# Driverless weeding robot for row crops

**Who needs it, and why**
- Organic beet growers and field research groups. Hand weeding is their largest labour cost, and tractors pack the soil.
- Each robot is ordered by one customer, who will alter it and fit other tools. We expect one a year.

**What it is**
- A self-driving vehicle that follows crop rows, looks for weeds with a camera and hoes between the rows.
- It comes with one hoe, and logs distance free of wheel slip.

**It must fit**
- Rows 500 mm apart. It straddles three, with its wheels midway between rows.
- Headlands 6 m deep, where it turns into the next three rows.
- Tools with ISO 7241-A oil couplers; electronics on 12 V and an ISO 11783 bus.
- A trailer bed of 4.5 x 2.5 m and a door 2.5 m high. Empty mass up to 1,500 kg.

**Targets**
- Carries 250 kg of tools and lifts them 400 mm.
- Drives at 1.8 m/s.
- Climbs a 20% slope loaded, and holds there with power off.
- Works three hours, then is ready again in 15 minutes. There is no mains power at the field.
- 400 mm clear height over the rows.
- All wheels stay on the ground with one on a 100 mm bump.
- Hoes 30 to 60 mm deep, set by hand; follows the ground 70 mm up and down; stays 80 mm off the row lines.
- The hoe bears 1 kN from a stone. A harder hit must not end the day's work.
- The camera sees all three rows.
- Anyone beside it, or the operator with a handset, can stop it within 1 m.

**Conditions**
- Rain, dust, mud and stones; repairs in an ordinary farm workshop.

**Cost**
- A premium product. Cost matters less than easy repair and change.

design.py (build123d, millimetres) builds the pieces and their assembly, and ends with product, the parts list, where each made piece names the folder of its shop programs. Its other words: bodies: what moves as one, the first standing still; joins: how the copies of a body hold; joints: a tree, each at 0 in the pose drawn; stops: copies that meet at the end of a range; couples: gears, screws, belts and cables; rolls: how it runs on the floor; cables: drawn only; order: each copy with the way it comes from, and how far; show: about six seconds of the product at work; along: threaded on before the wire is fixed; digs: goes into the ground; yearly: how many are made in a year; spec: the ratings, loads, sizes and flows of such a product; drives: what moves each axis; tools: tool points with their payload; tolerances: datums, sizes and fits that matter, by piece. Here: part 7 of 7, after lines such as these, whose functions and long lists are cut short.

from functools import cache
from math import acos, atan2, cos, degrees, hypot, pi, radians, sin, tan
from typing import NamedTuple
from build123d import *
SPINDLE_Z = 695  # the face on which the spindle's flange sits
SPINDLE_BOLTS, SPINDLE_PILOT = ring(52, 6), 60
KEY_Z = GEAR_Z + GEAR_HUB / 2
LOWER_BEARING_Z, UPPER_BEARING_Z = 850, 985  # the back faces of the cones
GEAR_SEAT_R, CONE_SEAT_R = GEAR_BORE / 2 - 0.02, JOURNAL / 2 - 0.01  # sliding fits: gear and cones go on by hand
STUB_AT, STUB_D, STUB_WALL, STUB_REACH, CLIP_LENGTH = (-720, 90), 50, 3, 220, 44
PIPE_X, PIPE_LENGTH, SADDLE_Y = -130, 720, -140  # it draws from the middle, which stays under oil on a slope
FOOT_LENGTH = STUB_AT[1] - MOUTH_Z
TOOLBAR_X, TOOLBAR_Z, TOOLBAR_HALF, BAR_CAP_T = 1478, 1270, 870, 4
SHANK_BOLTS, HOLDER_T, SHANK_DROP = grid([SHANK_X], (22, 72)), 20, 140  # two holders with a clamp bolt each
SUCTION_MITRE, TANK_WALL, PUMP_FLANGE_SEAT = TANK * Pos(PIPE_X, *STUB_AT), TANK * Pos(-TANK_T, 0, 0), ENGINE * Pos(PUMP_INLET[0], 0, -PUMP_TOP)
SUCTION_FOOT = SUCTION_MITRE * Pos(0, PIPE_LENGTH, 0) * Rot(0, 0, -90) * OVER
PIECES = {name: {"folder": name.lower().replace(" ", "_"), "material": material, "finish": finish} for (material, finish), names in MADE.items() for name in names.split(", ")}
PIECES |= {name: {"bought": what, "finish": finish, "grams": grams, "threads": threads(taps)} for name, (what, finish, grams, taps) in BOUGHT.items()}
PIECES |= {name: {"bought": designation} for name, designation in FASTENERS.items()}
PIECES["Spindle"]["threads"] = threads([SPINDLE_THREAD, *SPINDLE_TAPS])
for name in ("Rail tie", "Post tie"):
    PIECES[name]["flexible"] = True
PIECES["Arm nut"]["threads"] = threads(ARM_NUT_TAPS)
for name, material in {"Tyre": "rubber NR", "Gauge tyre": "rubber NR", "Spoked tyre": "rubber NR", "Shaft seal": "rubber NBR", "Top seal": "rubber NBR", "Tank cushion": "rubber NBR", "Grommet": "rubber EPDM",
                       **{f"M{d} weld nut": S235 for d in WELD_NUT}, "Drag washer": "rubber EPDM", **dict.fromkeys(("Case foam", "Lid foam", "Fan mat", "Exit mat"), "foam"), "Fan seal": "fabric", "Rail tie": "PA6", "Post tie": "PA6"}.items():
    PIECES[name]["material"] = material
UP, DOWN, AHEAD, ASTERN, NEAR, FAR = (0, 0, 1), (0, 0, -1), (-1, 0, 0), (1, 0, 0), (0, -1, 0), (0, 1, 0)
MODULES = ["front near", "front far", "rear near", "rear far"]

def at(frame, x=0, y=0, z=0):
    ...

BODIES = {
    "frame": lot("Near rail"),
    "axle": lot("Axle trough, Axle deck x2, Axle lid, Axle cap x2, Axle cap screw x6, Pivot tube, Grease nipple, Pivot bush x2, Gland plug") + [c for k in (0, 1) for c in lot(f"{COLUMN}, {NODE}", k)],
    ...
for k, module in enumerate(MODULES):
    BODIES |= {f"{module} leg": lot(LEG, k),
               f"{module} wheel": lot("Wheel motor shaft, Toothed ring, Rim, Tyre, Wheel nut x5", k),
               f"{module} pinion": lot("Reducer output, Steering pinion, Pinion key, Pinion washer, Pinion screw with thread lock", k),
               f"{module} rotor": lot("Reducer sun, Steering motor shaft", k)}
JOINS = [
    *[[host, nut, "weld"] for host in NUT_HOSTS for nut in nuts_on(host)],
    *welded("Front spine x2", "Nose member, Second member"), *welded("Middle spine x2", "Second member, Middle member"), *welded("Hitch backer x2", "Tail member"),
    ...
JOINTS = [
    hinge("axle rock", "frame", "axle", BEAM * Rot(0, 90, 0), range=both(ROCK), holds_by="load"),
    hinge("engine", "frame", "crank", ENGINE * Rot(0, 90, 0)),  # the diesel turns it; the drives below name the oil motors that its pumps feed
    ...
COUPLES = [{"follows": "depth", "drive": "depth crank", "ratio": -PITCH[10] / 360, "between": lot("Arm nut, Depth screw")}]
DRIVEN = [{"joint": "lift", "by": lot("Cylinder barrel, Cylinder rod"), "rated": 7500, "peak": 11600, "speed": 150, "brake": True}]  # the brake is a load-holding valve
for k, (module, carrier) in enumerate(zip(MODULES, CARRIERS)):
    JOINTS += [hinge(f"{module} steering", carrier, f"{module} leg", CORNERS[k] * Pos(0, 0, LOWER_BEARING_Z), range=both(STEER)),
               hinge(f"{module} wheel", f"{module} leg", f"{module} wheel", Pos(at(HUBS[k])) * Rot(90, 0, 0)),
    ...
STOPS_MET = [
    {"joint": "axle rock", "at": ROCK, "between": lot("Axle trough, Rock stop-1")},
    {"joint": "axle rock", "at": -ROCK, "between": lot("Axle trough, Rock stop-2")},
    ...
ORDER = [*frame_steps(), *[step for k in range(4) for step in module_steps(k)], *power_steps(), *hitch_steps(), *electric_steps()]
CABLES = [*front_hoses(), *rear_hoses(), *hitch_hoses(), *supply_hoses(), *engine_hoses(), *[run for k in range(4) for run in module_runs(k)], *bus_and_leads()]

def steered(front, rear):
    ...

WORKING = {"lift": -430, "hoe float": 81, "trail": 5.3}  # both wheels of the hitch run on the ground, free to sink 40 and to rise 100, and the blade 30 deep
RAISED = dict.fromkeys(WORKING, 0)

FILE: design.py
TOLERANCES = {
    "Spindle": {"general": "ISO 2768-mK", "datums": [[0, SPINDLE_PILOT / 2 + 10, 0], [CONE_SEAT_R, 0, LOWER_BEARING_Z - SPINDLE_Z]],
                "features": [{"at": [CONE_SEAT_R, 0, LOWER_BEARING_Z - SPINDLE_Z], "size": "js6", "ra": 0.8},  # about the size as drawn, which makes it 70 g6
                             {"at": [-GEAR_SEAT_R, 0, KEY_Z - SPINDLE_Z], "size": "h7", "position": 0.05, "ra": 0.8}]},
}

product = {
    "name": "Autonomous weeding robot",
    "yearly": 1,
    "pieces": PIECES,
    "bodies": BODIES,
    "joins": JOINS,
    "joints": JOINTS,
    "stops": STOPS_MET,
    "couples": COUPLES,
    "drives": DRIVEN,
    "tools": [{"on": "Toolbar-1", "at": [TOOLBAR_X, 0, TOOLBAR_Z], "payload_kg": 250}],
    "rolls": {"along": AHEAD, "wheels": [[f"{module} wheel", f"Tyre-{k + 1}"] for k, module in enumerate(MODULES)]},
    "digs": BODIES["shank"],
    # Supply rails
    #   Oil, main pump: 100 l/min up to 116 bar, from where its torque limiter cuts the flow to 55 l/min at 210 bar. DN19 to the main bank and on to the filter; a sensing line
    #     sets the pump. A pair of DN10 hoses runs from each section to a steering motor (11.5 l/min), or through the rotary union and DN6 in the spindle to a wheel motor
    #     (13.5 l/min). The motors' case drains end in the filter's head; the pump's runs in DN16 straight into the tank, and loses 0.2 bar at 4 l/min of cold oil.
    #   Oil, 160 bar, 22 l/min: gear pump, check valve, hitch bank, oil cooler, filter; the bank serves the lift cylinder and the two quick couplers.
    #   Battery, 12 V 70 Ah, charged by the 60 A alternator: isolator in the relay box, starter (11 mm leads, 200 A), engine panel.
    #   Valve rail, 12 V, fused 15 A: both stop relays, junction boxes, ten valve actuators of 0.7 A each.
    #   Run rail, 12 V, fused 5 A: key switch, both stop relays, the engine's run solenoid (1.2 A).
    #   Electronics rail, 12 V regulated, fused 20 A: lower case (computer 5 A, receiver 0.5 A, modem 0.25 A, fan 0.2 A), laptop 6 A, its case's fan 0.2 A, radio stop receiver 0.2 A.
    #   Tool rail, 12 V, fused 10 A: both stop relays, the tool socket on the hitch.
    #   Bus rail, 12 V regulated, 1 A with CAN, fused 2 A, fed by a lead of its own at the computer's CAN plug: nodes 2 and 1, computer, nodes 3, 4, 6, 5 and 7, signal tower, the tool socket's terminator; each node makes 5 V for its own sensor.
    # Drivers and inputs
    #   Nodes 1, 2, 4 and 5: a module's 360 degree steering angle encoder on J3, its two wheel pickups on J4; that lead twists inside the spindle.
    #   Nodes 3 and 6: J5 commands four sections of the main bank each. Node 3 reads the oil level switch, node 6 the measuring wheel, on J4.
    #   Node 7: J5 commands the hitch bank, J3 reads the lift cylinder's encoder.
    #   A valve command is neutral at half the supply. A node that is unpowered or in reset gives none, and the actuators' fault monitoring then centres the spools.
    #   Wheel brakes: springs put them on; a shuttle valve in each motor lets its brake off with the working pressure, so they need no line of their own.
    #   Four stop switches and the contacts of the radio stop receiver, in series, hold two stop relays in, without the computer. Any one, or the loss of the handset's signal,
    #     cuts the valve, run and tool rails: the spools centre, the engine stops, the overcentre valves slow the wheels, the brakes come on, and the load-holding valve keeps the lift.
    #   Camera: IEEE 1394 to the laptop, which feeds it. Two GNSS antennas and the radio aerial: coaxial leads to the receiver and the modem.
    "cables": CABLES,
    "order": ORDER,
    "tolerances": TOLERANCES,
    "show": [
        {"move": {"shank": -SHANK_DROP}, "seconds": 0.5},  # set by hand, and clamped
        {"move": WORKING, "seconds": 1.2},
        {"move": {"roll": 1200, "gauge wheel": -625, "measuring wheel": 225, "engine": 3600}, "seconds": 1.8, "steady": True},
        {"move": RAISED, "seconds": 1},
        {"move": steered(35, -35), "seconds": 0.8},
        {"move": steered(-90, -90), "seconds": 1},
        {"move": steered(90, 90), "seconds": 1.2},
        {"move": steered(0, 0), "seconds": 0.8},
    ],
    "spec": {
        "grams": 1250000,
        "volts": 12,
        "loads": [{"on": "Hoe blade-1", "newtons": 1000, "way": ASTERN}],  # the blade meets a stone
        "flows": [{"of": "oil", "bar": 0.1, "in": at(SUCTION_FOOT, z=FOOT_LENGTH - 10), "out": at(SUCTION_MITRE, STUB_REACH - PIPE_X - 10), "bore": 40}],  # out of the tank; hoses carry it on
    },
}
